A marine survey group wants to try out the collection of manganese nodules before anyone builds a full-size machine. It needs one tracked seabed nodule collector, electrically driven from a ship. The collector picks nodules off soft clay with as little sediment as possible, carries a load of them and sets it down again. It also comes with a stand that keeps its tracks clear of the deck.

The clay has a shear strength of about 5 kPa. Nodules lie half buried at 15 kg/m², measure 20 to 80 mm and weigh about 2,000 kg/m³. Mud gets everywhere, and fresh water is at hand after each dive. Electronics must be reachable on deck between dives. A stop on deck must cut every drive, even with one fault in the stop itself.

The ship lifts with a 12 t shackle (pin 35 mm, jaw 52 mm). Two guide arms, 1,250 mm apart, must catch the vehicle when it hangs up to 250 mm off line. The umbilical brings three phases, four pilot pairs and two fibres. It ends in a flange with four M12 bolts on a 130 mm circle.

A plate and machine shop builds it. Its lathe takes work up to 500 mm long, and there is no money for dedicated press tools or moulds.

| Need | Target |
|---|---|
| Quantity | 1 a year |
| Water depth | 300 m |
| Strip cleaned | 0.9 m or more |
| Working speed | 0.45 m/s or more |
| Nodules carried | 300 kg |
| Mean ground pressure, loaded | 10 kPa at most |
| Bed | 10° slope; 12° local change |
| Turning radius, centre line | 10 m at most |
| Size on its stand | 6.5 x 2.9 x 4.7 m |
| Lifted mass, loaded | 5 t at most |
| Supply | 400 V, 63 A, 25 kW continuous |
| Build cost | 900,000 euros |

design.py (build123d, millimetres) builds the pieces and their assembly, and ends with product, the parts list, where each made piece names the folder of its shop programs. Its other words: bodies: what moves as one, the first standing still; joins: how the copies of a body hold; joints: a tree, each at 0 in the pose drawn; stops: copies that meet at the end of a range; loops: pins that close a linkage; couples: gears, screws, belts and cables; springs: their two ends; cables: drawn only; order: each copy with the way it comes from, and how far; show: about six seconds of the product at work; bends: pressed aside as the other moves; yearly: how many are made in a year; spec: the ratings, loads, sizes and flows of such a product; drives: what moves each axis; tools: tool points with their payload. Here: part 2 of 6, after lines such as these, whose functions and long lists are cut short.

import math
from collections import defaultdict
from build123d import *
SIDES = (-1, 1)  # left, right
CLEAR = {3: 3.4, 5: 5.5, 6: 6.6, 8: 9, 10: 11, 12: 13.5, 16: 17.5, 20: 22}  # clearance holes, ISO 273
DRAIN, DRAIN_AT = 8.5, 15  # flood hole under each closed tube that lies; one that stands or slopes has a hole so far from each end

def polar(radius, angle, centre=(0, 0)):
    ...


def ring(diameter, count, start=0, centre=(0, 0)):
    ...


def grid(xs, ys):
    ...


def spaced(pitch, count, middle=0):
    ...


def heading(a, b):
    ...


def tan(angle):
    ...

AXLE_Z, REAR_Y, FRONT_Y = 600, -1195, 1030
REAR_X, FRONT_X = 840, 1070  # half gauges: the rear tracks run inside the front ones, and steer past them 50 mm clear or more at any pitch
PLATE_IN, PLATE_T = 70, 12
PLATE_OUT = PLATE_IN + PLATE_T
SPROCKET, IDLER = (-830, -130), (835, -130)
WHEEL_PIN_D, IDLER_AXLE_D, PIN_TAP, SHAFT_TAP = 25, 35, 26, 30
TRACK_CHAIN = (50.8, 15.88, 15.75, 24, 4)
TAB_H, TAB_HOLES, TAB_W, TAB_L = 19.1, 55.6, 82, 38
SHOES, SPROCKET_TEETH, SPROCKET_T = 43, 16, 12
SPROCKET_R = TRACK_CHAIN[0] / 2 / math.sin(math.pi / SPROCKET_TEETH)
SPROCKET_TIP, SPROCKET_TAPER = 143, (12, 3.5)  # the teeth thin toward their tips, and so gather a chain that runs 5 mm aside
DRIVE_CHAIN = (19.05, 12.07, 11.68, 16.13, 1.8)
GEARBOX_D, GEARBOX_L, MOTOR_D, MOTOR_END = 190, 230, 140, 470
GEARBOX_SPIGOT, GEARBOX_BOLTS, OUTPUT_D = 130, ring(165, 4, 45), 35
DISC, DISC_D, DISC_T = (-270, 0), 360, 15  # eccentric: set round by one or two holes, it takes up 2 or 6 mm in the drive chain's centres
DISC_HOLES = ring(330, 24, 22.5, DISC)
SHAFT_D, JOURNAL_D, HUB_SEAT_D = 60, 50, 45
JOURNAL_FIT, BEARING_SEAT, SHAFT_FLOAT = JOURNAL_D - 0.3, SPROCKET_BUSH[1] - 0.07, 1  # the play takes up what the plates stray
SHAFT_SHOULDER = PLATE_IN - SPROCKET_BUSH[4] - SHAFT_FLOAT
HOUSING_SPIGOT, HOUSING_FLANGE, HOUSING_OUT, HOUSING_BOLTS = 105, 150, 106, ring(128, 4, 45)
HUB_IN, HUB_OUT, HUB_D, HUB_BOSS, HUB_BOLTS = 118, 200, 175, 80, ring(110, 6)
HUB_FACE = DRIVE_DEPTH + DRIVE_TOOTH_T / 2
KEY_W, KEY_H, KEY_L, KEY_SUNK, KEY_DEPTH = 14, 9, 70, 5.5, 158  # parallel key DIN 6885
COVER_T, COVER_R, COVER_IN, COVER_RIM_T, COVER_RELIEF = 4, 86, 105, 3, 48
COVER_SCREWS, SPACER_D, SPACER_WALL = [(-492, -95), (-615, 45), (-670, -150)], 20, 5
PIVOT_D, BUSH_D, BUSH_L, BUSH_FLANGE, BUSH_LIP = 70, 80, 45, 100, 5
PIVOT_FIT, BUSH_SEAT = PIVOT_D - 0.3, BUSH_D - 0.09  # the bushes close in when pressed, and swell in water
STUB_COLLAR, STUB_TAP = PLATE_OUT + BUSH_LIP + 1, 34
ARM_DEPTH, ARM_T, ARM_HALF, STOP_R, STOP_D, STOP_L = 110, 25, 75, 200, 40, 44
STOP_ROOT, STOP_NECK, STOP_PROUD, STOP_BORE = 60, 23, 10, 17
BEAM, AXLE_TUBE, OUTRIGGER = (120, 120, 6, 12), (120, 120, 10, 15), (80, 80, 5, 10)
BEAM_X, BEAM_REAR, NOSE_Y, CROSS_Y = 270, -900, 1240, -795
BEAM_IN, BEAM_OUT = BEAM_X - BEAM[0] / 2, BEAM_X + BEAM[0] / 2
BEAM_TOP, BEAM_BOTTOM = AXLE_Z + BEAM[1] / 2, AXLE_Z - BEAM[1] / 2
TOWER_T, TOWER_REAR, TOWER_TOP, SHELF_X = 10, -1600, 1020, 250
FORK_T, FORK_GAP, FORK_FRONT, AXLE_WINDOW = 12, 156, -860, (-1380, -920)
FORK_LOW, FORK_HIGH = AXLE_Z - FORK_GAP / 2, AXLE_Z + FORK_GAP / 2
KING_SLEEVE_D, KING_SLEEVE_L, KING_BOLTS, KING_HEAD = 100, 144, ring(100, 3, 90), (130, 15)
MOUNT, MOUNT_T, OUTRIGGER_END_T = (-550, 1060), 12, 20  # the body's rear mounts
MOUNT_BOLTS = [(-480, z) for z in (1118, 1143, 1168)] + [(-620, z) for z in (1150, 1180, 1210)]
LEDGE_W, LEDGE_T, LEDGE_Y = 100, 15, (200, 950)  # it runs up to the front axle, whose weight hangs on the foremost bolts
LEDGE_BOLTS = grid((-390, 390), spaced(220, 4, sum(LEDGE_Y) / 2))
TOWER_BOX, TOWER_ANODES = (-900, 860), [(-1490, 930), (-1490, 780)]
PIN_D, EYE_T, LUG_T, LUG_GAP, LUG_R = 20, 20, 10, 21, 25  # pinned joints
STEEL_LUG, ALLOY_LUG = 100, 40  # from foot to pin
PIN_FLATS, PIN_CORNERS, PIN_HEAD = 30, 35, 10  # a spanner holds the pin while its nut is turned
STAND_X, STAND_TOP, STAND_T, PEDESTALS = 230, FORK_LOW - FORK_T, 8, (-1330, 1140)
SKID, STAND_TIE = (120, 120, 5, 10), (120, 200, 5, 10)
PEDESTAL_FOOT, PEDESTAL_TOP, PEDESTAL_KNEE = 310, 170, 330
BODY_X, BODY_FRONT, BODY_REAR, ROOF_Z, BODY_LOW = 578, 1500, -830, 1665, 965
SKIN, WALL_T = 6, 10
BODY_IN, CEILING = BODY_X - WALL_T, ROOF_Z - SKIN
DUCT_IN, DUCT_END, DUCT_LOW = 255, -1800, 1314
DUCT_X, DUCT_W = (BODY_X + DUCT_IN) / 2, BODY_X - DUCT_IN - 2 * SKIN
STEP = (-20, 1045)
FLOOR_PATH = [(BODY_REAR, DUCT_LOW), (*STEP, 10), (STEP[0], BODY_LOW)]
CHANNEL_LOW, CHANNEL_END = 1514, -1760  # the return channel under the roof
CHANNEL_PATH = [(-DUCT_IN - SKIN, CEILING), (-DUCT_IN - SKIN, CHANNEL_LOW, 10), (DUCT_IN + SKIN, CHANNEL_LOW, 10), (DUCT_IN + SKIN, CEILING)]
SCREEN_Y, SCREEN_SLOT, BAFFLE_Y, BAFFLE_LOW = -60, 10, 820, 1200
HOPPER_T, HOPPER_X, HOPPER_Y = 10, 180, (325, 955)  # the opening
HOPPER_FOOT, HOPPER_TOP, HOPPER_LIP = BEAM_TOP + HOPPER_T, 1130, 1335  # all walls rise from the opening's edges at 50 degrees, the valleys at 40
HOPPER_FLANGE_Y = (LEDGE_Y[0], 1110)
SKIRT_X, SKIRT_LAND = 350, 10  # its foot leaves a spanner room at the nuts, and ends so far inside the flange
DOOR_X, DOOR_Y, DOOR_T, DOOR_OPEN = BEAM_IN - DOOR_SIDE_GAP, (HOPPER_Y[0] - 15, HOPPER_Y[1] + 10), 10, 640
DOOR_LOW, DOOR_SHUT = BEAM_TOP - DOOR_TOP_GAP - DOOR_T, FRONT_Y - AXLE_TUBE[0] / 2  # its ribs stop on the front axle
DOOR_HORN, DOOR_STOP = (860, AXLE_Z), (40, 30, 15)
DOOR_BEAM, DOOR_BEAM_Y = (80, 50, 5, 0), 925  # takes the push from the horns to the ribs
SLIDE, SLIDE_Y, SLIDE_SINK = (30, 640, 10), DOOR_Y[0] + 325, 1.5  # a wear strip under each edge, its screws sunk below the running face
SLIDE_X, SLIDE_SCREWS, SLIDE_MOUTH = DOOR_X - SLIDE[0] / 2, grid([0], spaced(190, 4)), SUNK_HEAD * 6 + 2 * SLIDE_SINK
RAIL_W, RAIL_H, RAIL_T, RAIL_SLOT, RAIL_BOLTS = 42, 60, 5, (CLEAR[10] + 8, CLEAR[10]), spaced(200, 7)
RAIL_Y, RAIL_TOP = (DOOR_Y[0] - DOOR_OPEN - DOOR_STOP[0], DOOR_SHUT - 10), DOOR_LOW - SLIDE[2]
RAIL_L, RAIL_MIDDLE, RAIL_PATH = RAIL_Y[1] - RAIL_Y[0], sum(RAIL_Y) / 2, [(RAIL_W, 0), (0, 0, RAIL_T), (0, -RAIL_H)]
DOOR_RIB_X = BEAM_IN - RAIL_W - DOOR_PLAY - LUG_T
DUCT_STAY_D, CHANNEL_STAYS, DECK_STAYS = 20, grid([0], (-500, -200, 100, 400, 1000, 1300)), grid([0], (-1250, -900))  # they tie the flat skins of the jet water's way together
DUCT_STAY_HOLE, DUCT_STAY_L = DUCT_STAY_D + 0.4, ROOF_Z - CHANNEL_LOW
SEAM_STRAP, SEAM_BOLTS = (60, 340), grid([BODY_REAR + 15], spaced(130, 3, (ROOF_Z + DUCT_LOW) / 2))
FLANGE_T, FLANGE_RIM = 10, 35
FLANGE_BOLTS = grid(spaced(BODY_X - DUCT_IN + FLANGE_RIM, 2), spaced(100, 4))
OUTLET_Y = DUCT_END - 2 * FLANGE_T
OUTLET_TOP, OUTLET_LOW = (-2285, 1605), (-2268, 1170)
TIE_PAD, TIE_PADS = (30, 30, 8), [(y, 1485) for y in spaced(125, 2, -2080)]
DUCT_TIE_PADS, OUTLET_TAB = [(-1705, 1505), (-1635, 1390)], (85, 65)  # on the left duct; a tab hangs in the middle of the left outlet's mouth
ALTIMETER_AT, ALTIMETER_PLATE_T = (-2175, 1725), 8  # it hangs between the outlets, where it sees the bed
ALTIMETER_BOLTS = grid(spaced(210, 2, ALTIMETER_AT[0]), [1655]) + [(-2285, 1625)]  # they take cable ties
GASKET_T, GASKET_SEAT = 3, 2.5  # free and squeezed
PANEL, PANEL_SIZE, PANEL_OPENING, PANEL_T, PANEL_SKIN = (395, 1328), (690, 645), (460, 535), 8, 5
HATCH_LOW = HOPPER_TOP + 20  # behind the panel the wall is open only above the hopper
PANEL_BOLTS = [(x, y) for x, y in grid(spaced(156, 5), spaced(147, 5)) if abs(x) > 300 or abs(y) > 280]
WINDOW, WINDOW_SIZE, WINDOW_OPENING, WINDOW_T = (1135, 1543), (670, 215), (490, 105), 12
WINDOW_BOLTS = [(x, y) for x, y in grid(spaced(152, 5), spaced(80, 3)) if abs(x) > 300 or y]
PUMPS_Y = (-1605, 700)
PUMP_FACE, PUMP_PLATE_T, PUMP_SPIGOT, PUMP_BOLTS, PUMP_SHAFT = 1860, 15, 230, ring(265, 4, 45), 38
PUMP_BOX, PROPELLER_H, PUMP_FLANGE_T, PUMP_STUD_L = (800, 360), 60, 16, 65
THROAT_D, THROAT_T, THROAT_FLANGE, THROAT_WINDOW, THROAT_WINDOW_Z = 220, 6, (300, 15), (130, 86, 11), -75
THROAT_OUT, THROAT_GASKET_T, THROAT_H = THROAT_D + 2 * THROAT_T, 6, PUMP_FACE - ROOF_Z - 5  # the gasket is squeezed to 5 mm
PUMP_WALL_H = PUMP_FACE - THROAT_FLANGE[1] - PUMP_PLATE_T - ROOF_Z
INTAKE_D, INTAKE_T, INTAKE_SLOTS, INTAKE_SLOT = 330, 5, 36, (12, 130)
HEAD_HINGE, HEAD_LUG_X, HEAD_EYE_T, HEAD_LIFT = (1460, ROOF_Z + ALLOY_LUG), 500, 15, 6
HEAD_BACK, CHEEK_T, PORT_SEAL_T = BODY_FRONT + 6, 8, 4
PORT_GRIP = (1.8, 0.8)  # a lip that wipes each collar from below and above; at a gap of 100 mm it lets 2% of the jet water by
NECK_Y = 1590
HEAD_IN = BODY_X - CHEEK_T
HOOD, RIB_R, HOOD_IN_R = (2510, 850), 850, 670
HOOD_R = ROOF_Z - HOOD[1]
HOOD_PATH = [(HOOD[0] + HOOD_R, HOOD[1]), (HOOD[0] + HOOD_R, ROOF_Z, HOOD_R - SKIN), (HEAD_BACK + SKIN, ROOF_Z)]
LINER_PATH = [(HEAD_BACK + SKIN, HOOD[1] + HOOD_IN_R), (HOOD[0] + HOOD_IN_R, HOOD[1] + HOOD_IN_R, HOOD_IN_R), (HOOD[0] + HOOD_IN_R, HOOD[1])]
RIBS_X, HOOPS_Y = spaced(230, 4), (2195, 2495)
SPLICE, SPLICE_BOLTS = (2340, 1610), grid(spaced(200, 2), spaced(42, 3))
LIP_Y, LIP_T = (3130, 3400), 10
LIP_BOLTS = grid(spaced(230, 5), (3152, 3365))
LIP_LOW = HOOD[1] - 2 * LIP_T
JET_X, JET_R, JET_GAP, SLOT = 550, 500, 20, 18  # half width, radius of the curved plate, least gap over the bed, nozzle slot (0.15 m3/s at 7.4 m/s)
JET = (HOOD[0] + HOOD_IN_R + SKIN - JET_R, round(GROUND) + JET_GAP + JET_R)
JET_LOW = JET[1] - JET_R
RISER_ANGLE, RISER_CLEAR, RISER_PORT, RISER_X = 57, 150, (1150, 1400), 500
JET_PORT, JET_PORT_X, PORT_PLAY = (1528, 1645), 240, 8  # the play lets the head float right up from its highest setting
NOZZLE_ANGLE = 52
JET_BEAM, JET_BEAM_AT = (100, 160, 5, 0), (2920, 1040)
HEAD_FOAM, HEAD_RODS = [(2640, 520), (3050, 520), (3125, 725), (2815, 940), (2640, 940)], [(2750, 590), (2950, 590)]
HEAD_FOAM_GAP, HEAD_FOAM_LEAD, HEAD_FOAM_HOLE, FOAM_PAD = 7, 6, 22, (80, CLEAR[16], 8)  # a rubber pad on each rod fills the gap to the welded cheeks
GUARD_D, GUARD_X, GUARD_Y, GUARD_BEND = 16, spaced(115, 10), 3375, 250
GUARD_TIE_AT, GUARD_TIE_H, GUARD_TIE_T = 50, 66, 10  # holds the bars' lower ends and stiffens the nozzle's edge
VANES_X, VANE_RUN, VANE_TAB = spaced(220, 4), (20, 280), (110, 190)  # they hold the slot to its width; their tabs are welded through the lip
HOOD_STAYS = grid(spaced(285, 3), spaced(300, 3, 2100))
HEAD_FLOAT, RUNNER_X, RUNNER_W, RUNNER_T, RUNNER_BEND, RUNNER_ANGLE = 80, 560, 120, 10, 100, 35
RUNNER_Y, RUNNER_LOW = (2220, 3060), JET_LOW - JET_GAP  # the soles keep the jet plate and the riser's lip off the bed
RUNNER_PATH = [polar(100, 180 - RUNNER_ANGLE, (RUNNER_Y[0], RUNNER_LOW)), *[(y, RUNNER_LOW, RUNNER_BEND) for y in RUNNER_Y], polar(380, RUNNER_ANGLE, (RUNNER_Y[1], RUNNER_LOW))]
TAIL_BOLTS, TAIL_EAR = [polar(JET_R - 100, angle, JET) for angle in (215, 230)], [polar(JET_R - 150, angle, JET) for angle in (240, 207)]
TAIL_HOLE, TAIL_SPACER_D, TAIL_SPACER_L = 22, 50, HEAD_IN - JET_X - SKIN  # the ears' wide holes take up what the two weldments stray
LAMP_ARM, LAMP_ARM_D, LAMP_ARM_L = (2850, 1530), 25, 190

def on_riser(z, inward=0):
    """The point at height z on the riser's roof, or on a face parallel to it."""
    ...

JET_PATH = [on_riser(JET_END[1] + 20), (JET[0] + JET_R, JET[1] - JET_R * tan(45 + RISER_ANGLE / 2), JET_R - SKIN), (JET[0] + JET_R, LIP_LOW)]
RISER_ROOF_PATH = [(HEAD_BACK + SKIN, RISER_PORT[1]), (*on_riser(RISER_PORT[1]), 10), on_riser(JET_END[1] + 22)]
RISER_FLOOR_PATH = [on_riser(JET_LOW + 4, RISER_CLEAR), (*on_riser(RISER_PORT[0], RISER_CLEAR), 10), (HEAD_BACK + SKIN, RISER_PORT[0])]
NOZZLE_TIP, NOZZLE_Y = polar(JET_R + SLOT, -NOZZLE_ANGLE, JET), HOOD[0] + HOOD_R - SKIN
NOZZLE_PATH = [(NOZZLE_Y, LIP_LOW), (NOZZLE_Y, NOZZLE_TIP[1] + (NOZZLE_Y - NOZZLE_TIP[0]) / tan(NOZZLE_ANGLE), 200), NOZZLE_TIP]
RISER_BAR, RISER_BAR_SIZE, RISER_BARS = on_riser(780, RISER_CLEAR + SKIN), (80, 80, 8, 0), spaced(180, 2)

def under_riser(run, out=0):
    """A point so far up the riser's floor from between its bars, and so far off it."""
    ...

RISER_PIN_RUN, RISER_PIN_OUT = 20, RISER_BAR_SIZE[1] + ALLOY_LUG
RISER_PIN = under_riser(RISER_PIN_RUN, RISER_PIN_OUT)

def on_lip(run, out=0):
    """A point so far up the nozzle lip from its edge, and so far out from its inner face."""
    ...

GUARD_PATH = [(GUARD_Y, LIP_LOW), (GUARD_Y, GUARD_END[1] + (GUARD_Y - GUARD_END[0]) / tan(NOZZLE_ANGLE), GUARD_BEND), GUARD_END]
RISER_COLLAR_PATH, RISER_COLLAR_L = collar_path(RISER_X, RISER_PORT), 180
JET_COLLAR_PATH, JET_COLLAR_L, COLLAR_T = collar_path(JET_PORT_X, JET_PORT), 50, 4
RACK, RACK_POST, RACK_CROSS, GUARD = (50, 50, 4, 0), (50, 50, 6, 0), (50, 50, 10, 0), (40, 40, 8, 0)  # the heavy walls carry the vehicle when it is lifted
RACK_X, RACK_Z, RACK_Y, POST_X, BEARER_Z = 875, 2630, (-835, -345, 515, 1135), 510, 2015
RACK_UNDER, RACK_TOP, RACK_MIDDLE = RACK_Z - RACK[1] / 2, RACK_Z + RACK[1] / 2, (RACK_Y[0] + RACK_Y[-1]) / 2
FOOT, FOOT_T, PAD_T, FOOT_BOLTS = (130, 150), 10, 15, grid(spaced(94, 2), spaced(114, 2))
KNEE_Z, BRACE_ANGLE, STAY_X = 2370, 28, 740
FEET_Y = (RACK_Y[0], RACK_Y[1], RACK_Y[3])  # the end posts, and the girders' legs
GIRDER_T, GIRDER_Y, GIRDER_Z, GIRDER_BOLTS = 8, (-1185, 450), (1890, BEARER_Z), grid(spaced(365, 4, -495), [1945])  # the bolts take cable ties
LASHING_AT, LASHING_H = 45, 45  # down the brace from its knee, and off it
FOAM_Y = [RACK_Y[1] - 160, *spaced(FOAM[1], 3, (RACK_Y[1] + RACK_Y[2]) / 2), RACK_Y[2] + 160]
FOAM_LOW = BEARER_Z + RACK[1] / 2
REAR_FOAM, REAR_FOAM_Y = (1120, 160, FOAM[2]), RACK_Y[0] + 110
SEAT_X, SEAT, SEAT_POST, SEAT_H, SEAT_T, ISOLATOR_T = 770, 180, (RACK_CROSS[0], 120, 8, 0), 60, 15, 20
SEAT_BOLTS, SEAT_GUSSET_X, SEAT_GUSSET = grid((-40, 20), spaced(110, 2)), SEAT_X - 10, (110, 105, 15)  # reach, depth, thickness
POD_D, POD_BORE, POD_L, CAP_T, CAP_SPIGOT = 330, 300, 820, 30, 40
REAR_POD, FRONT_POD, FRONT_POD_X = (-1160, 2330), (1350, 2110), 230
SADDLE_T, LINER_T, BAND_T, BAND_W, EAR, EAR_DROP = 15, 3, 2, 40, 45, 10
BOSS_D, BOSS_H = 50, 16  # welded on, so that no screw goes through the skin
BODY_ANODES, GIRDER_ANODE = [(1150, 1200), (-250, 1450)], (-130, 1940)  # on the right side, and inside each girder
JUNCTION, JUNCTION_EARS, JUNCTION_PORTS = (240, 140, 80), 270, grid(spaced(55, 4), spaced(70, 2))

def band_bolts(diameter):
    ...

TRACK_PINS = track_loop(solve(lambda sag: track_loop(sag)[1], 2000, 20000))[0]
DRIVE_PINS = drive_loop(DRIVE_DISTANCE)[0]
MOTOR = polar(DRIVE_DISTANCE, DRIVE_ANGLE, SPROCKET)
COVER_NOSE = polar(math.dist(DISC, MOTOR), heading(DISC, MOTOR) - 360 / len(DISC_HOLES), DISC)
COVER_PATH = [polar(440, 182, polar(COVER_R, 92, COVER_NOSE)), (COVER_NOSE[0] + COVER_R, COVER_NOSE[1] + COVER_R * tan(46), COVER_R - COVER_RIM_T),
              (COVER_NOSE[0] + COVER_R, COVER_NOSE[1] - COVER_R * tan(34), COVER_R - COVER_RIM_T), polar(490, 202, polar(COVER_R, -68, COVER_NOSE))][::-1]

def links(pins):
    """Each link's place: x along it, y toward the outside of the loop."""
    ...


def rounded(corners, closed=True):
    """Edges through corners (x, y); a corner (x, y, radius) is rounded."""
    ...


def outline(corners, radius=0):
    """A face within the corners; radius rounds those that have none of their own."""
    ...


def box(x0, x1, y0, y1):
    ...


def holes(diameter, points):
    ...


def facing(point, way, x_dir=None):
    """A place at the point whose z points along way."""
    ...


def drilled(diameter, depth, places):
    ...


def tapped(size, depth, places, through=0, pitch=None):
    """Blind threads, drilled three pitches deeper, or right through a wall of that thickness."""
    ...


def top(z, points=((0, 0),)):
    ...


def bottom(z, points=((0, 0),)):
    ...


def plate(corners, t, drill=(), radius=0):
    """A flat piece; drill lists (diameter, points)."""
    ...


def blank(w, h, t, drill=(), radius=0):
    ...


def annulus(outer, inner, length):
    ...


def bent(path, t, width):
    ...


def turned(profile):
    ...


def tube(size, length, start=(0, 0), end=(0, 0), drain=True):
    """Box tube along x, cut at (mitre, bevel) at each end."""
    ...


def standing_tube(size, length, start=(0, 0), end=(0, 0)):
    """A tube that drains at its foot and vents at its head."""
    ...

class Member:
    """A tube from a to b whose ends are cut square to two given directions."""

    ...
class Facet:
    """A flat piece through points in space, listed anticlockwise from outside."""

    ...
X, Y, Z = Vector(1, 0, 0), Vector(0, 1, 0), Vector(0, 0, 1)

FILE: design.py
def roller_chain(pins, size, tabs=False):
    pitch, roller, width, height, t = size
    with BuildPart() as inner:
        with BuildSketch(Plane.XY.offset(width / 2), Plane.XY.offset(-width / 2 - t)):
            SlotCenterToCenter(pitch, height)
        extrude(amount=t)
        with GridLocations(pitch, 1, 2, 1):
            Cylinder(roller / 2, width)
    with BuildPart() as outer:
        with BuildSketch(Plane.XY.offset(width / 2 + t)):
            SlotCenterToCenter(pitch, height - 2)
        extrude(amount=t)
        if tabs:
            with Locations((0, TAB_H, width / 2 + t)):
                Box(TAB_L, TAB_H, t, align=(Align.CENTER, Align.MAX, Align.MIN))
                Box(TAB_L, t, TAB_W / 2 - width / 2 - t, align=(Align.CENTER, Align.MAX, Align.MIN))
            nut = facing((0, TAB_H, TAB_HOLES / 2), Y, X)
            with Locations(nut):
                Box(16, 16, 12, align=(Align.CENTER, Align.CENTER, Align.MAX))  # weld nut
            drilled(10, 12, [nut])
        mirror(about=Plane.XY)
    with BuildPart() as chain:
        add([solid.moved(place) for k, place in enumerate(links(pins)) for solid in (outer if k % 2 else inner).solids()])
    return chain.part


def make_track_chain():
    return roller_chain(TRACK_PINS, TRACK_CHAIN, tabs=True)


def make_drive_chain():
    return roller_chain(DRIVE_PINS, DRIVE_CHAIN)


def toothed(radius, teeth, roller, tip=None):
    """A sprocket's outline, with a gap along +x."""
    seat, tip = roller / 2 + 0.25, tip or radius + 0.45 * roller
    root = radius - seat / math.sin(math.radians(28))
    mouth = (tip + 2 - root) * tan(28)
    with BuildSketch(mode=Mode.PRIVATE) as wheel:
        Circle(tip)
        with PolarLocations(0, teeth):
            add(outline([(root, 0, seat), (tip + 2, -mouth), (tip + 2, mouth)]), mode=Mode.SUBTRACT)
    return wheel.sketch


def sprocket_blank():
    with BuildPart() as piece:
        with BuildSketch():
            add(toothed(SPROCKET_R, SPROCKET_TEETH, TRACK_CHAIN[1], SPROCKET_TIP))
            holes(SHAFT_D + 0.3, [(0, 0)])
            holes(40, ring(155, 8))  # mud holes
        extrude(amount=SPROCKET_T)
    return piece.part


def make_track_sprocket():
    run, fall = SPROCKET_TAPER
    with BuildPart() as piece:
        add(sprocket_blank())
        with BuildSketch(Plane.XZ):
            for z, inward in ((0, 1), (SPROCKET_T, -1)):
                add(outline([(SPROCKET_TIP - run, z), (SPROCKET_TIP + run, z), (SPROCKET_TIP + run, z + 2 * fall * inward)]))
        revolve(axis=Axis.Z, mode=Mode.SUBTRACT)
    return piece.part


SHAFT_PROFILE = [(0, -HOUSING_OUT - 4), (JOURNAL_FIT, -HOUSING_OUT - 4, 2), (JOURNAL_FIT, -SHAFT_SHOULDER), (SHAFT_D, -SHAFT_SHOULDER, 0.5), (SHAFT_D, SHAFT_SHOULDER, 0.5),
                 (JOURNAL_FIT, SHAFT_SHOULDER), (JOURNAL_FIT, HUB_IN, 0.5), (HUB_SEAT_D - 0.03, HUB_IN), (HUB_SEAT_D - 0.03, HUB_OUT - 1, 1), (0, HUB_OUT - 1)]


def make_sprocket_shaft():
    with BuildPart() as piece:
        add(turned(SHAFT_PROFILE))
        with BuildSketch(Plane((HUB_SEAT_D / 2 - KEY_SUNK, 0, KEY_DEPTH), x_dir=Z, z_dir=X)):
            SlotOverall(KEY_L, KEY_W)
        extrude(amount=KEY_H, mode=Mode.SUBTRACT)
        tapped(12, SHAFT_TAP, top(HUB_OUT - 1))
    return piece.part


HOUSING_PROFILE = [(BEARING_SEAT, PLATE_IN, 1), (HOUSING_SPIGOT, PLATE_IN, 1), (HOUSING_SPIGOT, PLATE_OUT), (HOUSING_FLANGE, PLATE_OUT, 0.5), (HOUSING_FLANGE, PLATE_OUT + 10, 1),
                   (HOUSING_SPIGOT, PLATE_OUT + 10), (HOUSING_SPIGOT, HOUSING_OUT, 2), (BEARING_SEAT, HOUSING_OUT, 1)]


def make_bearing_housing():
    with BuildPart() as piece:
        add(turned(HOUSING_PROFILE))
        drilled(CLEAR[8], 10, top(PLATE_OUT + 10, HOUSING_BOLTS))
    return piece.part


HUB_PROFILE = [(HUB_SEAT_D, HUB_IN, 0.5), (HUB_BOSS, HUB_IN, 1), (HUB_BOSS, HUB_FACE), (HUB_D, HUB_FACE, 0.5), (HUB_D, HUB_OUT, 2), (HUB_SEAT_D, HUB_OUT, 0.5)]
KEY_TOP = HUB_SEAT_D / 2 + 3.8


def make_drive_hub():
    with BuildPart() as piece:
        add(turned(HUB_PROFILE))
        with BuildSketch(Plane.XY.offset(HUB_IN)):
            Rectangle(KEY_TOP, KEY_W, align=(Align.MIN, Align.CENTER))
        extrude(amount=HUB_OUT - HUB_IN, mode=Mode.SUBTRACT)
        drilled(CLEAR[10], HUB_OUT - HUB_FACE, top(HUB_OUT, HUB_BOLTS))
    return piece.part


def make_hub_washer():
    return annulus(56, CLEAR[12], 5)


def motor_disc(bore, bolts):
    with BuildPart() as piece:
        with BuildSketch():
            with Locations(DISC):
                Circle(DISC_D / 2)
            holes(CLEAR[8], DISC_HOLES)
            with Locations(MOTOR):
                Circle(bore / 2, mode=Mode.SUBTRACT)
                if bolts:
                    holes(CLEAR[10], bolts)
        extrude(amount=DISC_T)
    return piece.part


def make_outer_disc():
    return motor_disc(GEARBOX_SPIGOT + 0.3, GEARBOX_BOLTS)


def make_inner_disc():
    return motor_disc(GEARBOX_D + 0.5, [])


def make_drive_cover():
    with BuildPart() as piece:
        with BuildSketch():
            add(outline([COVER_PATH[0], *[(*c[:2], COVER_R) for c in COVER_PATH[1:3]], COVER_PATH[3], (-815, 15), SPROCKET]))
            holes(224, [SPROCKET])
            holes(COVER_RELIEF, [COVER_NOSE])
            holes(CLEAR[8], COVER_SCREWS)
        extrude(amount=COVER_T)
    return piece.part


COVER_RIM_W = HUB_OUT - COVER_T - COVER_IN


def make_cover_rim():
    return bent(COVER_PATH, COVER_RIM_T, COVER_RIM_W)


def make_cover_spacer():
    return annulus(SPACER_D, SPACER_D - 2 * SPACER_WALL, HUB_OUT - COVER_T - PLATE_OUT)


# ---- Chassis
AXLE_END = ARM_DEPTH + ARM_T
STUB_PROFILE = [(0, -AXLE_END - 150), (99, -AXLE_END - 150, 2), (99, -ARM_DEPTH), (BUSH_FLANGE + 4, -ARM_DEPTH, 0.5), (BUSH_FLANGE + 4, -STUB_COLLAR, 2), (PIVOT_FIT, -STUB_COLLAR),
                (PIVOT_FIT, STUB_COLLAR, 1.5), (0, STUB_COLLAR)]
STOP_PROFILE = [(STOP_BORE, -ARM_T - STOP_PROUD), (STOP_ROOT, -ARM_T - STOP_PROUD, 1), (STOP_ROOT, STOP_NECK, 1), (STOP_D, STOP_NECK, 2), (STOP_D, STOP_L, 2), (STOP_BORE, STOP_L)]
KING_SLEEVE_PROFILE = [(BUSH_SEAT, 0, 1), (KING_SLEEVE_D, 0, 1), (KING_SLEEVE_D, KING_SLEEVE_L, 1), (BUSH_SEAT, KING_SLEEVE_L, 1)]
KING_PIN_L = FORK_GAP + 2 * FORK_T - 1
KING_PIN_PROFILE = [(0, -KING_PIN_L), (PIVOT_FIT, -KING_PIN_L, 2), (PIVOT_FIT, 0), (KING_HEAD[0], 0, 0.5), (*KING_HEAD, 1), (0, KING_HEAD[1])]
PIN_GRIP, PIN_THREAD = LUG_GAP + 2 * LUG_T + 0.5, 26
PIN_PROFILE = [(0, -PIN_GRIP - PIN_THREAD), (16, -PIN_GRIP - PIN_THREAD, 1.5), (16, -PIN_GRIP - 6), (13, -PIN_GRIP - 6), (13, -PIN_GRIP - 2), (16, -PIN_GRIP - 2), (16, -PIN_GRIP),
               (PIN_D - 0.1, -PIN_GRIP, 0.5), (PIN_D - 0.1, 0), (PIN_CORNERS, 0), (PIN_CORNERS, PIN_HEAD, 2.5), (0, PIN_HEAD)]


def make_stub_axle():
    with BuildPart() as piece:
        add(turned(STUB_PROFILE))
        tapped(16, STUB_TAP, top(STUB_COLLAR))
    return piece.part


def make_stop_arm():
    tip = STOP_R + STOP_ROOT
    corners = [(-ARM_HALF, -ARM_HALF, 12), (tip, -ARM_HALF, STOP_ROOT), (tip, ARM_HALF, STOP_ROOT), (-ARM_HALF, ARM_HALF, 12)]
    return plate(corners, ARM_T, [(99.4, [(0, 0)]), (STOP_ROOT + 0.4, [(STOP_R, 0)])])


def make_stop_sleeve():
    return turned(STOP_PROFILE)


def make_front_axle():
    return tube(AXLE_TUBE, 2 * (FRONT_X - AXLE_END))


def make_rear_half_axle():
    return tube(AXLE_TUBE, REAR_X - AXLE_END - KING_SLEEVE_D / 2)


def make_axle_plate():
    return plate([(-260, -50), (0, -125), (260, -50), (260, 50), (0, 125), (-260, 50)], TOWER_T, [(KING_SLEEVE_D + 0.4, [(0, 0)])], 20)


def make_king_sleeve():
    return turned(KING_SLEEVE_PROFILE)


def make_king_pin():
    with BuildPart() as piece:
        add(turned(KING_PIN_PROFILE))
        drilled(CLEAR[10], KING_HEAD[1], top(KING_HEAD[1], KING_BOLTS))
    return piece.part


def make_clevis_pin():
    with BuildPart() as piece:
        add(turned(PIN_PROFILE))
        with BuildSketch():
            RegularPolygon(PIN_FLATS / 2, 6, major_radius=False)
        extrude(amount=PIN_GRIP + PIN_THREAD, both=True, mode=Mode.INTERSECT)
    return piece.part


def make_long_beam():
    middle = (DOOR_SHUT + BEAM_REAR) / 2
    with BuildPart() as piece:
        add(tube(BEAM, DOOR_SHUT - BEAM_REAR, drain=False))
        drilled(10, BEAM[2], [facing((RAIL_MIDDLE - middle + y, BEAM[0] / 2, 0), Y) for y in RAIL_BOLTS])
    return piece.part


def make_nose_beam():
    return tube(BEAM, NOSE_Y - FRONT_Y - AXLE_TUBE[0] / 2, drain=False)


def cross_beam(half):
    with BuildPart() as piece:
        add(tube(BEAM, 2 * half, drain=False))
        drilled(DRAIN, BEAM[2], bottom(-BEAM[1] / 2, [(half / 2, 0)]))
    return piece.part


def make_cross_beam():
    return cross_beam(BEAM_IN)


def make_tower_beam():
    return cross_beam(TOWER_IN)


def make_door_rail():
    with BuildPart() as piece:
        add(bent(RAIL_PATH, RAIL_T, RAIL_L))
        with BuildSketch(Plane.YZ), Locations(*grid([AXLE_Z - RAIL_TOP], RAIL_BOLTS)):
            SlotOverall(*RAIL_SLOT)
        extrude(amount=RAIL_T, mode=Mode.SUBTRACT)
    return piece.part


def make_door_stop():
    return blank(*DOOR_STOP)


LANDING_PAD = (80, BEAM_BOTTOM - STAND_TOP, 5, 8)


def make_landing_pad():
    return tube(LANDING_PAD, 200, drain=False)


def make_ledge():
    return plate(box(BEAM_OUT, BEAM_OUT + LEDGE_W, *LEDGE_Y), LEDGE_T, [(CLEAR[12], LEDGE_BOLTS[4:])])


def make_tower_side():
    front = MOUNT[0] + OUTRIGGER[0] / 2
    with BuildPart() as piece:
        with BuildSketch():
            add(outline([(TOWER_REAR, FORK_LOW), (AXLE_WINDOW[0], FORK_LOW), (AXLE_WINDOW[0], FORK_HIGH, 20), (AXLE_WINDOW[1], FORK_HIGH, 20), (AXLE_WINDOW[1], FORK_LOW),
                         (front, FORK_LOW), (front, TOWER_TOP), (TOWER_REAR, TOWER_TOP)]))
            add(outline(box(-1390, -1110, 760, 950), 30), mode=Mode.SUBTRACT)
            holes(10, TOWER_ANODES + grid(spaced(JUNCTION_EARS, 2, TOWER_BOX[0]), [TOWER_BOX[1]]))
        extrude(amount=TOWER_T)
    return piece.part


TOWER_IN = BEAM_IN - TOWER_T


def make_tower_back():
    with BuildPart() as piece:
        with BuildSketch():
            add(outline(box(-TOWER_IN, TOWER_IN, FORK_LOW, TOWER_TOP)))
            add(outline(box(-70, 110, 730, 980), 30), mode=Mode.SUBTRACT)
        extrude(amount=TOWER_T)
    return piece.part


def make_lower_fork():
    return plate(box(-SHELF_X, SHELF_X, TOWER_REAR - 10, FORK_FRONT), FORK_T, [(PIVOT_D, [(0, REAR_Y)])], 20)


def make_upper_fork():
    return plate(box(-TOWER_IN, TOWER_IN, TOWER_REAR + TOWER_T, FORK_FRONT), FORK_T, [(PIVOT_D, [(0, REAR_Y)]), (10, [(x, REAR_Y + y) for x, y in KING_BOLTS])])


def make_shelf():
    return plate(box(-SHELF_X, SHELF_X, TOWER_REAR - 10, MOUNT[0] - OUTRIGGER[0] / 2), TOWER_T, [(160, [(0, REAR_Y), (0, -800)])], 10)


OUTRIGGER_X = BODY_IN - MOUNT_T - OUTRIGGER_END_T


def make_outrigger():
    return tube(OUTRIGGER, 2 * OUTRIGGER_X)


def make_outrigger_end():
    return blank(OUTRIGGER[0] + 12, OUTRIGGER[1] + 12, OUTRIGGER_END_T, [(20, [(0, 0)])], 10)


def make_mount_lug():
    y, z = MOUNT
    return plate([(y - 45, z - 45, 40), (y + 45, z - 45, 40), (y + 88, z + 40), (y + 88, z + 124), (y - 88, z + 178), (y - 88, z + 40)], MOUNT_T, [(CLEAR[20], [MOUNT]), (10, MOUNT_BOLTS)], 8)


def lug(height, foot):
    with BuildPart() as piece:
        with BuildSketch():
            add(outline([(-foot, -height), (foot, -height), (LUG_R, LUG_R, LUG_R - 3), (-LUG_R, LUG_R, LUG_R - 3)]))
            holes(PIN_D + 0.2, [(0, 0)])
        extrude(amount=LUG_T)
    return piece.part


def make_steel_lug():
    return lug(STEEL_LUG, 45)


def make_alloy_lug():
    return lug(ALLOY_LUG, 38)


# ---- Deck stand
PEDESTAL_PATH = [(PEDESTAL_FOOT, SKID[1]), (PEDESTAL_FOOT, PEDESTAL_KNEE, 12), (PEDESTAL_TOP, STAND_TOP, 12), (-PEDESTAL_TOP, STAND_TOP, 12), (-PEDESTAL_FOOT, PEDESTAL_KNEE, 12), (-PEDESTAL_FOOT, SKID[1])]
SKID_Y = (PEDESTALS[0] - PEDESTAL_FOOT - 20, PEDESTALS[1] + PEDESTAL_FOOT + 20)


def make_skid():
    return tube(SKID, SKID_Y[1] - SKID_Y[0], drain=False)


def make_stand_tie():
    return tube(STAND_TIE, 2 * (STAND_X - STAND_T) - SKID[0])


def make_pedestal_cheek():
    return plate([(PEDESTAL_FOOT, 0), *[(*c[:2], c[2] + STAND_T) for c in PEDESTAL_PATH[1:-1]], (-PEDESTAL_FOOT, 0)], STAND_T, [(20, [(-240, 170)])])


def make_pedestal_cap():
    return bent(PEDESTAL_PATH, STAND_T, SKID[0])

# ---- Body
def floor_z(y):
    return DUCT_LOW + (y - BODY_REAR) * (STEP[1] - DUCT_LOW) / (STEP[0] - BODY_REAR)


FLOOR_SLOPE = heading(STEP, FLOOR_PATH[0])
FLOOR_RISE = SKIN / abs(math.cos(math.radians(FLOOR_SLOPE)))


def make_body_side():
    rear, front = MOUNT[0] - 105, MOUNT[0] + 100
    with BuildPart() as piece:
        with BuildSketch():
            add(outline([(BODY_FRONT, CEILING), (BODY_REAR, CEILING), (BODY_REAR, DUCT_LOW), (rear, floor_z(rear)), (rear, 1125, 10), (front, 1095, 10), (front, floor_z(front)),
                         STEP, (STEP[0], BODY_LOW), (BODY_FRONT, BODY_LOW)]))
            add(outline(box(*spaced(PANEL_OPENING[0], 2, PANEL[0]), HATCH_LOW, PANEL[1] + PANEL_OPENING[1] / 2), 20), mode=Mode.SUBTRACT)
            with Locations(PANEL):
                holes(8, PANEL_BOLTS)
            with Locations(WINDOW):
                RectangleRounded(*WINDOW_OPENING, 20, mode=Mode.SUBTRACT)
                holes(8, WINDOW_BOLTS)
            holes(8, SEAM_BOLTS)
            holes(CLEAR[10], MOUNT_BOLTS)
        extrude(amount=WALL_T)
    return piece.part


def junction_bolts(y):
    return grid(spaced(JUNCTION_EARS, 2), [y])


def make_roof():
    return plate(box(-BODY_X, BODY_X, BODY_REAR, BODY_FRONT), SKIN, [(THROAT_D, [(0, PUMPS_Y[1])]), (DUCT_STAY_HOLE, CHANNEL_STAYS)])


def make_rear_deck():
    with BuildPart() as piece:
        add(plate(box(-BODY_X, BODY_X, DUCT_END, BODY_REAR), SKIN, [(THROAT_D, [(0, PUMPS_Y[0])]), (DUCT_STAY_HOLE, DECK_STAYS)]))
        with BuildSketch(), Locations(*grid((-330, 330), PUMPS_Y[:1])):
            RectangleRounded(110, 310, 20)  # the return pump draws muddy water from both ducts
        extrude(amount=SKIN, mode=Mode.SUBTRACT)
    return piece.part


def ports(play, grip=(0, 0)):
    for half, (low, high) in ((RISER_X, RISER_PORT), (JET_PORT_X, JET_PORT)):
        add(outline(box(-half - play, half + play, low - play + grip[0], high + play - grip[1]), 10 + play), mode=Mode.SUBTRACT)


def make_front_wall():
    with BuildPart() as piece:
        with BuildSketch():
            add(outline(box(-BODY_IN, BODY_IN, BODY_LOW, CEILING)))
            ports(PORT_PLAY)
        extrude(amount=SKIN)
    return piece.part


def make_port_seal():
    with BuildPart() as piece:
        with BuildSketch():
            add(outline(box(-BODY_IN, BODY_IN, RISER_PORT[0] - 50, ROOF_Z), 10))
            ports(0, PORT_GRIP)
        extrude(amount=PORT_SEAL_T)
    return piece.part


def make_rear_wall():
    return plate(box(-DUCT_IN - SKIN, DUCT_IN + SKIN, polar(SKIN, FLOOR_SLOPE - 90, FLOOR_PATH[0])[1], CHANNEL_LOW), SKIN)


def make_body_floor():
    return bent(FLOOR_PATH, SKIN, 2 * BODY_IN)


CHANNEL_L = BODY_FRONT - SKIN - BODY_REAR


def make_return_channel():
    with BuildPart() as piece:
        add(bent(CHANNEL_PATH, SKIN, CHANNEL_L))
        drilled(DUCT_STAY_HOLE, SKIN, [facing((x, CHANNEL_LOW, BODY_REAR + CHANNEL_L / 2 - y), -Y) for x, y in CHANNEL_STAYS])
    return piece.part


def make_duct_stay():
    with BuildPart() as piece:
        Cylinder(DUCT_STAY_D / 2, DUCT_STAY_L, align=(Align.CENTER, Align.CENTER, Align.MAX))
    return piece.part


def bulkhead_outline(low):
    x = DUCT_IN + SKIN + 1
    return [(-BODY_IN, low), (BODY_IN, low), (BODY_IN, CEILING), (x, CEILING), (x, CHANNEL_LOW), (-x, CHANNEL_LOW), (-x, CEILING), (-BODY_IN, CEILING)]


def make_screen():
    with BuildPart() as piece:
        with BuildSketch():
            add(outline(bulkhead_outline(floor_z(SCREEN_Y - SKIN) + FLOOR_RISE)))
            with Locations(*grid(spaced(22, 49), (1225, 1410))):
                Rectangle(SCREEN_SLOT, 165, mode=Mode.SUBTRACT)
            with Locations(*[(s * x, 1570) for s in SIDES for x in spaced(22, 11, 418)]):
                Rectangle(SCREEN_SLOT, 125, mode=Mode.SUBTRACT)
        extrude(amount=SKIN)
    return piece.part


def make_baffle():
    return plate(box(-BODY_IN, BODY_IN, BAFFLE_LOW, CHANNEL_LOW), SKIN)


def hopper_wall(k):
    """Its outer lower edge stands on the flange, and its outer upper edge leans on the wall, screen or shelf."""
    a, b = [Vector(*p, HOPPER_FOOT) for p in box(-HOPPER_X, HOPPER_X, *HOPPER_Y)[k:k + 2]]
    d, c = [Vector(*p, HOPPER_TOP) for p in box(-BODY_IN, BODY_IN, SCREEN_Y, HOPPER_LIP)[k:k + 2]]
    slope = (b - a).cross(c - b).get_angle(-Z)
    low = SKIN * math.cos(math.radians(slope)) / (HOPPER_TOP - HOPPER_FOOT)
    high = 1 - low * tan(slope) ** 2
    return Facet(a + (d - a) * low, b + (c - b) * low, b + (c - b) * high, a + (d - a) * high)


HOPPER_REAR, HOPPER_SIDE, HOPPER_FRONT = [hopper_wall(k) for k in range(3)]


def make_hopper_rear():
    return plate(HOPPER_REAR.corners, SKIN)


def make_hopper_side():
    return plate(HOPPER_SIDE.corners, SKIN)


def make_hopper_front():
    return plate(HOPPER_FRONT.corners, SKIN)


def skirt_wall():
    """Its outer lower edge stands on the flange and its inner upper edge lies under the body's side, so that both seams are open grooves, welded right through."""
    a, b = [Vector(SKIRT_X, y - s * SKIRT_LAND, HOPPER_FOOT) for s, y in zip(SIDES, HOPPER_FLANGE_Y)]
    d, c = [Vector(BODY_IN, y, BODY_LOW) for y in (STEP[0], BODY_FRONT)]
    low = SKIN * (BODY_IN - SKIRT_X) / math.dist((SKIRT_X, HOPPER_FOOT), (BODY_IN, BODY_LOW)) / (BODY_LOW - HOPPER_FOOT)
    return Facet(a + (d - a) * low, b + (c - b) * low, c, d)


HOPPER_SKIRT = skirt_wall()


def make_hopper_skirt():
    return plate(HOPPER_SKIRT.corners, SKIN)


def make_hopper_shelf():
    """Closes the body under the riser's collar, which throws the nodules past it."""
    return plate(box(-BODY_IN, BODY_IN, HOPPER_LIP, BODY_FRONT - SKIN), SKIN)


def make_hopper_flange():
    with BuildPart() as piece:
        with BuildSketch():
            add(outline(box(-430, 430, *HOPPER_FLANGE_Y), 20))
            add(outline(box(-HOPPER_X, HOPPER_X, *HOPPER_Y), 3), mode=Mode.SUBTRACT)
            holes(CLEAR[12], LEDGE_BOLTS)
        extrude(amount=HOPPER_T)
    return piece.part


def make_door():
    return plate(box(-DOOR_X, DOOR_X, *DOOR_Y), DOOR_T, [(6, [(s * SLIDE_X, SLIDE_Y + y) for s in SIDES for _, y in SLIDE_SCREWS])], 5)


def make_door_slide():
    with BuildPart() as piece:
        add(blank(*SLIDE, radius=3))
        with Locations(*top(SLIDE[2], SLIDE_SCREWS)):
            CounterSinkHole(CLEAR[6] / 2, SLIDE_MOUTH / 2, counter_sink_angle=90)
    return piece.part


def make_door_rib():
    low = DOOR_LOW - DOOR_BEAM[1]
    return plate([(DOOR_Y[0] + 60, DOOR_LOW - 25), (DOOR_HORN[0] - 150, low), (DOOR_SHUT, low), (DOOR_SHUT, DOOR_LOW), (DOOR_Y[0] + 60, DOOR_LOW)], LUG_T)


def make_door_horn():
    y, z = DOOR_HORN
    return plate([(y - LUG_R, z - LUG_R, 22), (y + LUG_R, z - LUG_R, 22), (DOOR_Y[1], DOOR_LOW - DOOR_BEAM[1] - 5), (DOOR_Y[1], DOOR_LOW), (y - LUG_R, DOOR_LOW)], LUG_T, [(PIN_D + 0.2, [DOOR_HORN])])


DOOR_BEAM_X = (LUG_GAP / 2 + LUG_T, DOOR_RIB_X)


def make_door_beam():
    return tube(DOOR_BEAM, DOOR_BEAM_X[1] - DOOR_BEAM_X[0])


def make_boss():
    return annulus(BOSS_D, 10, BOSS_H)


def make_duct_wall():
    return plate(box(DUCT_END, BODY_REAR, DUCT_LOW, CEILING), SKIN)


def make_duct_floor():
    return plate(box(-DUCT_W / 2, DUCT_W / 2, DUCT_END, BODY_REAR), SKIN)


def make_channel_floor():
    return plate(box(-DUCT_IN, DUCT_IN, CHANNEL_END, BODY_REAR), SKIN, [(DUCT_STAY_HOLE, DECK_STAYS)])


def make_channel_end():
    return plate(box(-DUCT_IN, DUCT_IN, CHANNEL_LOW, CEILING), SKIN)


def make_duct_flange():
    with BuildPart() as piece:
        with BuildSketch():
            RectangleRounded(BODY_X - DUCT_IN + 2 * FLANGE_RIM, ROOF_Z - DUCT_LOW + 2 * FLANGE_RIM, 8)
            Rectangle(DUCT_W, ROOF_Z - DUCT_LOW - 2 * SKIN - 2, mode=Mode.SUBTRACT)
            holes(CLEAR[8], FLANGE_BOLTS)
        extrude(amount=FLANGE_T)
    return piece.part


def make_outlet_side():
    return plate([(OUTLET_Y, DUCT_LOW), (OUTLET_Y, ROOF_Z), OUTLET_TOP, OUTLET_LOW], SKIN)


def make_outlet_top():
    return plate(box(-DUCT_W / 2, DUCT_W / 2, 0, math.dist(OUTLET_TOP, (OUTLET_Y, ROOF_Z)) - SKIN * tan(heading(OUTLET_TOP, (OUTLET_Y, ROOF_Z)))), SKIN)


def make_outlet_floor():
    return plate(box(-DUCT_W / 2, DUCT_W / 2, 0, math.dist(OUTLET_LOW, (OUTLET_Y, DUCT_LOW))), SKIN)


def make_seam_strap():
    return plate(box(*spaced(SEAM_STRAP[0], 2, BODY_REAR), *spaced(SEAM_STRAP[1], 2, SEAM_BOLTS[1][1])), SKIN, [(CLEAR[8], SEAM_BOLTS)], 5)


def make_tie_pad():
    return blank(*TIE_PAD, [(8, [(0, 0)])], 3)


def make_outlet_tab():
    w, h = OUTLET_TAB
    return plate([(-w / 2, 0), (-w / 2, -h, 5), (w / 2, -h, 5), (w / 2, 0)], SKIN)


def make_altimeter_plate():
    y, z = ALTIMETER_AT
    return plate([(y - 135, 1585), (y + 140, 1585), (y + 140, 1675), (y + 30, 1675), (y + 30, z + 25), (y - 30, z + 25), (y - 30, 1675), (y - 135, 1675)], ALTIMETER_PLATE_T, [(CLEAR[10], [ALTIMETER_AT]), (8, ALTIMETER_BOLTS)], 6)


def frame(size, opening, t, points):
    with BuildPart() as piece:
        with BuildSketch():
            RectangleRounded(*size, 12)
            RectangleRounded(*opening, 20, mode=Mode.SUBTRACT)
            holes(CLEAR[8], points)
        extrude(amount=t)
    return piece.part


def make_panel_frame():
    return frame(PANEL_SIZE, [side - 40 for side in PANEL_OPENING], PANEL_T, PANEL_BOLTS)


def make_panel():
    return blank(*PANEL_SIZE, PANEL_SKIN, [(CLEAR[8], PANEL_BOLTS)], 12)


def make_panel_gasket():
    return frame(PANEL_SIZE, PANEL_OPENING, GASKET_T, PANEL_BOLTS)


def make_window():
    return blank(*WINDOW_SIZE, WINDOW_T, [(CLEAR[8] + 1, WINDOW_BOLTS)], 12)


def make_window_gasket():
    return frame(WINDOW_SIZE, WINDOW_OPENING, GASKET_T, WINDOW_BOLTS)


# ---- Pump casings
PUMP_SEAT = [(THROAT_OUT + 1, [(0, 0)]), (12, PUMP_BOLTS)]


def make_pump_box_wall():
    return blank(PUMP_BOX[0], PUMP_WALL_H, SKIN)


def make_pump_box_end():
    return blank(PUMP_BOX[1] - 2 * SKIN, PUMP_WALL_H, SKIN)


def make_pump_box_top():
    return blank(*PUMP_BOX, PUMP_PLATE_T, PUMP_SEAT)


THROAT_PROFILE = [(THROAT_D, -THROAT_H), (THROAT_OUT, -THROAT_H), (THROAT_OUT, -THROAT_FLANGE[1]), (THROAT_FLANGE[0], -THROAT_FLANGE[1], 0.5), (THROAT_FLANGE[0], 0, 1),
                  (PUMP_SPIGOT + 0.05, 0, 1), (PUMP_SPIGOT + 0.05, -5), (THROAT_D, -5, 1)]


def make_throat():
    with BuildPart() as piece:
        add(turned(THROAT_PROFILE))
        for plane in (Plane.XZ, Plane.YZ):
            with BuildSketch(plane), Locations((0, THROAT_WINDOW_Z)):
                RectangleRounded(*THROAT_WINDOW)
            extrude(amount=THROAT_OUT, both=True, mode=Mode.SUBTRACT)
        drilled(CLEAR[12], THROAT_FLANGE[1], top(0, PUMP_BOLTS))
    return piece.part


def make_throat_gasket():
    return annulus(THROAT_OUT, THROAT_D, THROAT_GASKET_T)


def make_intake_screen():
    with BuildPart() as piece:
        add(annulus(INTAKE_D, INTAKE_D - 2 * INTAKE_T, PUMP_WALL_H))
        with Locations((0, 0, PUMP_WALL_H / 2)), PolarLocations(INTAKE_D / 2, INTAKE_SLOTS, 180 / INTAKE_SLOTS):
            Box(4 * INTAKE_T, *INTAKE_SLOT, mode=Mode.SUBTRACT)
    return piece.part


def make_intake_top():
    return blank(INTAKE_D + 20, INTAKE_D + 20, PUMP_PLATE_T, PUMP_SEAT, 100)


# ---- Pickup head
def make_cheek():
    y, z = HOOD
    under = lambda height: on_riser(height, RISER_CLEAR + SKIN)
    over = lambda height: on_riser(height, -SKIN)
    with BuildPart() as piece:
        with BuildSketch():
            add(outline([(HEAD_BACK, BODY_LOW), (1656, 903, 20), (*under(1010), 10), under(JET_LOW), over(JET_LOW + 60), *[(*p, 40) for p in (*TAIL_EAR, over(TAIL_EAR[1][1]))],
                         (*over(RISER_PORT[1] + SKIN), 40), (NECK_Y, 1440, 30), (NECK_Y, z + HOOD_IN_R, 35),
                         (y + HOOD_IN_R, z + HOOD_IN_R, HOOD_IN_R), (y + HOOD_IN_R, z), (y + RIB_R, z), (y + RIB_R, z + RIB_R, RIB_R), (HOOPS_Y[0] - 50, z + RIB_R), (HEAD_BACK, ROOF_Z + 5)]))
            with Locations(SPLICE):
                holes(8, SPLICE_BOLTS)
            holes(TAIL_HOLE, TAIL_BOLTS)
        extrude(amount=CHEEK_T)
    return piece.part


def make_head_back():
    with BuildPart() as piece:
        with BuildSketch():
            add(outline(box(-HEAD_IN, HEAD_IN, RISER_PORT[0] - 40, ROOF_Z)))
            ports(-COLLAR_T)
        extrude(amount=SKIN)
    return piece.part


def make_neck_wall():
    """Closes the neck between hood and riser to a box."""
    low, high = RISER_PORT[1] + SKIN, HOOD[1] + HOOD_IN_R
    return plate(box(-HEAD_IN, HEAD_IN, low, high), SKIN, [(2 * DRAIN, grid(spaced(HEAD_IN, 2), (low + 20, high - 20)))])


def stayed(path, z):
    """A skin of the hood, with holes for the stays in its flat top at height z."""
    with BuildPart() as piece:
        add(bent(path, SKIN, 2 * HEAD_IN))
        drilled(DUCT_STAY_HOLE, SKIN, [facing((y, z, x), Y) for x, y in HOOD_STAYS])
    return piece.part


def make_hood():
    return stayed(HOOD_PATH, ROOF_Z)


def make_hood_liner():
    return stayed(LINER_PATH, HOOD[1] + HOOD_IN_R + SKIN)


def make_riser_roof():
    return bent(RISER_ROOF_PATH, SKIN, 2 * HEAD_IN)


def make_riser_floor():
    return bent(RISER_FLOOR_PATH, SKIN, 2 * HEAD_IN)


def make_riser_bar():
    with BuildPart() as piece:
        add(tube(RISER_BAR_SIZE, 2 * BODY_X, drain=False))
        drilled(DRAIN, RISER_BAR_SIZE[2], bottom(-RISER_BAR_SIZE[1] / 2, [(HEAD_IN / 2, 0)]))
    return piece.part


def make_riser_lug():
    foot, low, high = RISER_BARS[1] + RISER_BAR_SIZE[0] / 2, RISER_BAR_SIZE[1], RISER_PIN_OUT + LUG_R
    corners = [under_riser(-foot, low), under_riser(foot, low), under_riser(foot, low + 15), *[(*under_riser(RISER_PIN_RUN + s * LUG_R, high), 30) for s in (1, -1)], under_riser(-foot, low + 15)]
    return plate(corners, LUG_T, [(PIN_D + 0.2, [RISER_PIN])])


def make_riser_collar():
    return bent(RISER_COLLAR_PATH, COLLAR_T, RISER_COLLAR_L)


def make_jet_collar():
    return bent(JET_COLLAR_PATH, COLLAR_T, JET_COLLAR_L)


def make_hood_rib():
    with BuildPart() as piece:
        with BuildSketch():
            Circle(RIB_R)
            Circle(HOOD_R + 0.2, mode=Mode.SUBTRACT)
            Rectangle(RIB_R + 1, RIB_R + 1, align=(Align.MIN, Align.MIN), mode=Mode.INTERSECT)
        extrude(amount=CHEEK_T)
    return piece.part


def make_hood_hoop():
    low, high, x = HOOD[1] + HOOD_IN_R - 20, HOOD[1] + RIB_R, BODY_X + 30
    return plate([(-x, low), (-BODY_X, low), (-BODY_X, high), (BODY_X, high), (BODY_X, low), (x, low), (x, high + 25, 10), (-x, high + 25, 10)], FLANGE_T)


def make_splice_plate():
    return blank(260, 170, CHEEK_T, [(CLEAR[8], SPLICE_BOLTS)], 10)


def make_head_eye():
    y, z = HEAD_HINGE
    return plate([(y - LUG_R, z - LUG_R, 22), (HEAD_BACK + SKIN, z - LUG_R), (HEAD_BACK + SKIN, ROOF_Z), (y + 260, ROOF_Z), (y + 260, ROOF_Z + 12), (y + 60, z + LUG_R), (y - LUG_R, z + LUG_R, 22)],
                 HEAD_EYE_T, [(PIN_D + 0.2, [HEAD_HINGE])])


def make_lamp_arm():
    with BuildPart() as piece:
        Cylinder(LAMP_ARM_D / 2, LAMP_ARM_L, align=(Align.CENTER, Align.CENTER, Align.MIN))
        tapped(10, 18, top(LAMP_ARM_L))
    return piece.part


def lip_flange(half):
    with BuildPart() as piece:
        with BuildSketch():
            add(outline(box(-half, half, *LIP_Y), 8))
            add(outline(box(-JET_X + 10, JET_X - 10, JET[0] + JET_R, NOZZLE_Y), 10), mode=Mode.SUBTRACT)
            holes(CLEAR[16], LIP_BOLTS)
        extrude(amount=LIP_T)
    return piece.part


def make_hood_flange():
    return lip_flange(BODY_X + 15)


def make_jet_flange():
    return lip_flange(JET_X + 20)


def make_jet_plate():
    return bent(JET_PATH, SKIN, 2 * JET_X)


def make_nozzle_lip():
    with BuildPart() as piece:
        add(bent(NOZZLE_PATH, SKIN, 2 * JET_X))
        with Locations(*[facing((*on_lip(sum(VANE_TAB) / 2), x), (*polar(1, -NOZZLE_ANGLE), 0), Z) for x in VANES_X]):
            Box(SKIN + 0.4, VANE_TAB[1] - VANE_TAB[0] + 0.4, 3 * SKIN, mode=Mode.SUBTRACT)
    return piece.part


def make_nozzle_vane():
    low, high = VANE_TAB
    with BuildPart() as piece:
        with BuildSketch():
            add(outline([JET, on_lip(VANE_RUN[0]), on_lip(low), on_lip(low, SKIN), on_lip(high, SKIN), on_lip(high), on_lip(VANE_RUN[1])]))
            holes(2 * JET_R, [JET])
        extrude(amount=SKIN)
    return piece.part


def make_guard_tie():
    return blank(2 * JET_X, GUARD_TIE_H, GUARD_TIE_T)


def make_runner():
    return bent(RUNNER_PATH, RUNNER_T, RUNNER_W)


def make_foam_pad():
    return annulus(*FOAM_PAD)


def make_jet_cheek():
    front, rear, sole = LIP_Y[1] - 10, 2262, RUNNER_LOW + RUNNER_T
    toe = RUNNER_Y[1] - RUNNER_T * tan(RUNNER_ANGLE / 2)
    return plate([(front, LIP_LOW), (front, sole + (front - toe) * tan(RUNNER_ANGLE), 30), (toe, sole, RUNNER_BEND), (rear, sole), (rear, 535), (2330, 640, 40), (3090, 640, 20), (3120, 740, 20), (2860, 940, 20), (2860, 1130, 10),
                  (2985, 1130, 30), (LIP_Y[0] - 5, 950, 100), (LIP_Y[0] - 5, LIP_LOW)], SKIN, [(CLEAR[16], HEAD_RODS + TAIL_BOLTS)])


def make_tail_spacer():
    return annulus(TAIL_SPACER_D, CLEAR[16], TAIL_SPACER_L)


def make_jet_beam():
    return tube(JET_BEAM, 2 * JET_X)


def make_guard_bar():
    with BuildPart() as piece:
        with BuildSketch(Plane((*GUARD_PATH[0], 0), z_dir=-Y)):
            Circle(GUARD_D / 2)
        sweep(path=Wire(rounded(GUARD_PATH, closed=False)))
    return piece.part


# ---- Rack
POST_FOOT, POST_FACE = ROOF_Z + PAD_T + FOOT_T, POST_X + RACK[0] / 2
KNEE = Vector(RACK_X, 0, KNEE_Z)
BRACE_END = Vector(POST_FACE, 0, KNEE_Z - (RACK_X - POST_FACE) * tan(BRACE_ANGLE))
BRACE_WAY = (BRACE_END - KNEE).normalized()
GUARD_LEG = Member((RACK_X, 0, RACK_UNDER), tuple(KNEE), Y, Z, BRACE_WAY - Z)
GUARD_BRACE = Member(tuple(KNEE), tuple(BRACE_END), Y, BRACE_WAY - Z, X)
GUARD_STAY = Member((STAY_X, 0, RACK_UNDER), (STAY_X, 0, KNEE_Z - (RACK_X - STAY_X) * tan(BRACE_ANGLE) + GUARD[0] / 2 / math.cos(math.radians(BRACE_ANGLE))), Y, Z, BRACE_WAY.cross(Y))
STAY = (80, 40, 3, 0)


def make_rack_side_rail():
    return tube(RACK, RACK_Y[-1] - RACK_Y[0] + RACK[0], drain=False)


def make_rack_cross_rail():
    return tube(RACK_CROSS, 2 * RACK_X - RACK[0])


def make_rack_post():
    return standing_tube(RACK_POST, RACK_UNDER - POST_FOOT)


def make_rack_strut():
    return standing_tube(RACK, RACK_UNDER - FOAM_LOW)


def make_bearer():
    with BuildPart() as piece:
        add(tube(RACK, RACK_Y[-1] - RACK_Y[0] - RACK[0], drain=False))
        drilled(CLEAR[16], RACK[1], top(RACK[1] / 2, [(y - RACK_MIDDLE, 0) for y in (REAR_FOAM_Y, *FOAM_Y)]))
    return piece.part


def make_rack_low_rail():
    return tube(RACK, 2 * POST_X - RACK[0])


def make_guard_leg():
    return tube(GUARD, *GUARD_LEG.cut, drain=False)


def make_guard_brace():
    return standing_tube(GUARD, *GUARD_BRACE.cut)


def make_guard_stay():
    return standing_tube(STAY, *GUARD_STAY.cut)


def make_girder():
    (rear, front), (low, high), y = GIRDER_Y, GIRDER_Z, FEET_Y[1]
    return plate([(rear, 1790), (rear + 75, 1790), (rear + 120, low, 25), (y - 100, low, 25), (y - 35, POST_FOOT), (y + 35, POST_FOOT), (y + 100, low, 25), (front - 200, low, 25), (front, high - 50),
                  (front, high), (rear, high)], GIRDER_T, [(10, [*GIRDER_BOLTS, GIRDER_ANODE])])


def make_lashing_eye():
    return lug(LASHING_H, 35)


def make_rack_foot():
    return blank(*FOOT, FOOT_T, [(CLEAR[10], FOOT_BOLTS)], 10)


def make_rack_pad():
    return blank(*FOOT, PAD_T, [(10, FOOT_BOLTS)], 10)


def make_seat_post():
    return standing_tube(SEAT_POST, SEAT_H)


def make_seat_gusset():
    reach, depth, t = SEAT_GUSSET
    return plate([(0, 0), (0, -depth), (20, -depth), (reach, -20), (reach, 0)], t)


def make_seat_plate():
    return blank(SEAT, SEAT, SEAT_T, [(12, SEAT_BOLTS)], 10)


def make_isolator():
    return blank(SEAT + 10, SEAT + 10, ISOLATOR_T, [(CLEAR[12], SEAT_BOLTS)], 10)

def saddle(diameter, reach, low, high):
    """A cradle for a lined housing that lies at the origin; the rack's face is reach behind it."""
    half = diameter / 2 + LINER_T + EAR + 5
    with BuildPart() as piece:
        with BuildSketch():
            add(outline([(low, -reach), (high, -reach), (high, 30 - reach), (half, -EAR_DROP), (-half, -EAR_DROP), (low, 30 - reach)]))
            Circle(diameter / 2 + LINER_T, mode=Mode.SUBTRACT)
        extrude(amount=SADDLE_T)
        tapped(8, 18, [facing((x, -EAR_DROP, SADDLE_T / 2), Y) for x in band_bolts(diameter)])
    return piece.part


RACK_REAR, RACK_FRONT = RACK_Y[0] - RACK[0] / 2, RACK_Y[-1] + RACK[0] / 2


def make_rear_saddle():
    return saddle(POD_D, RACK_REAR - REAR_POD[0], BEARER_Z - 20 - REAR_POD[1], RACK_TOP - 5 - REAR_POD[1])
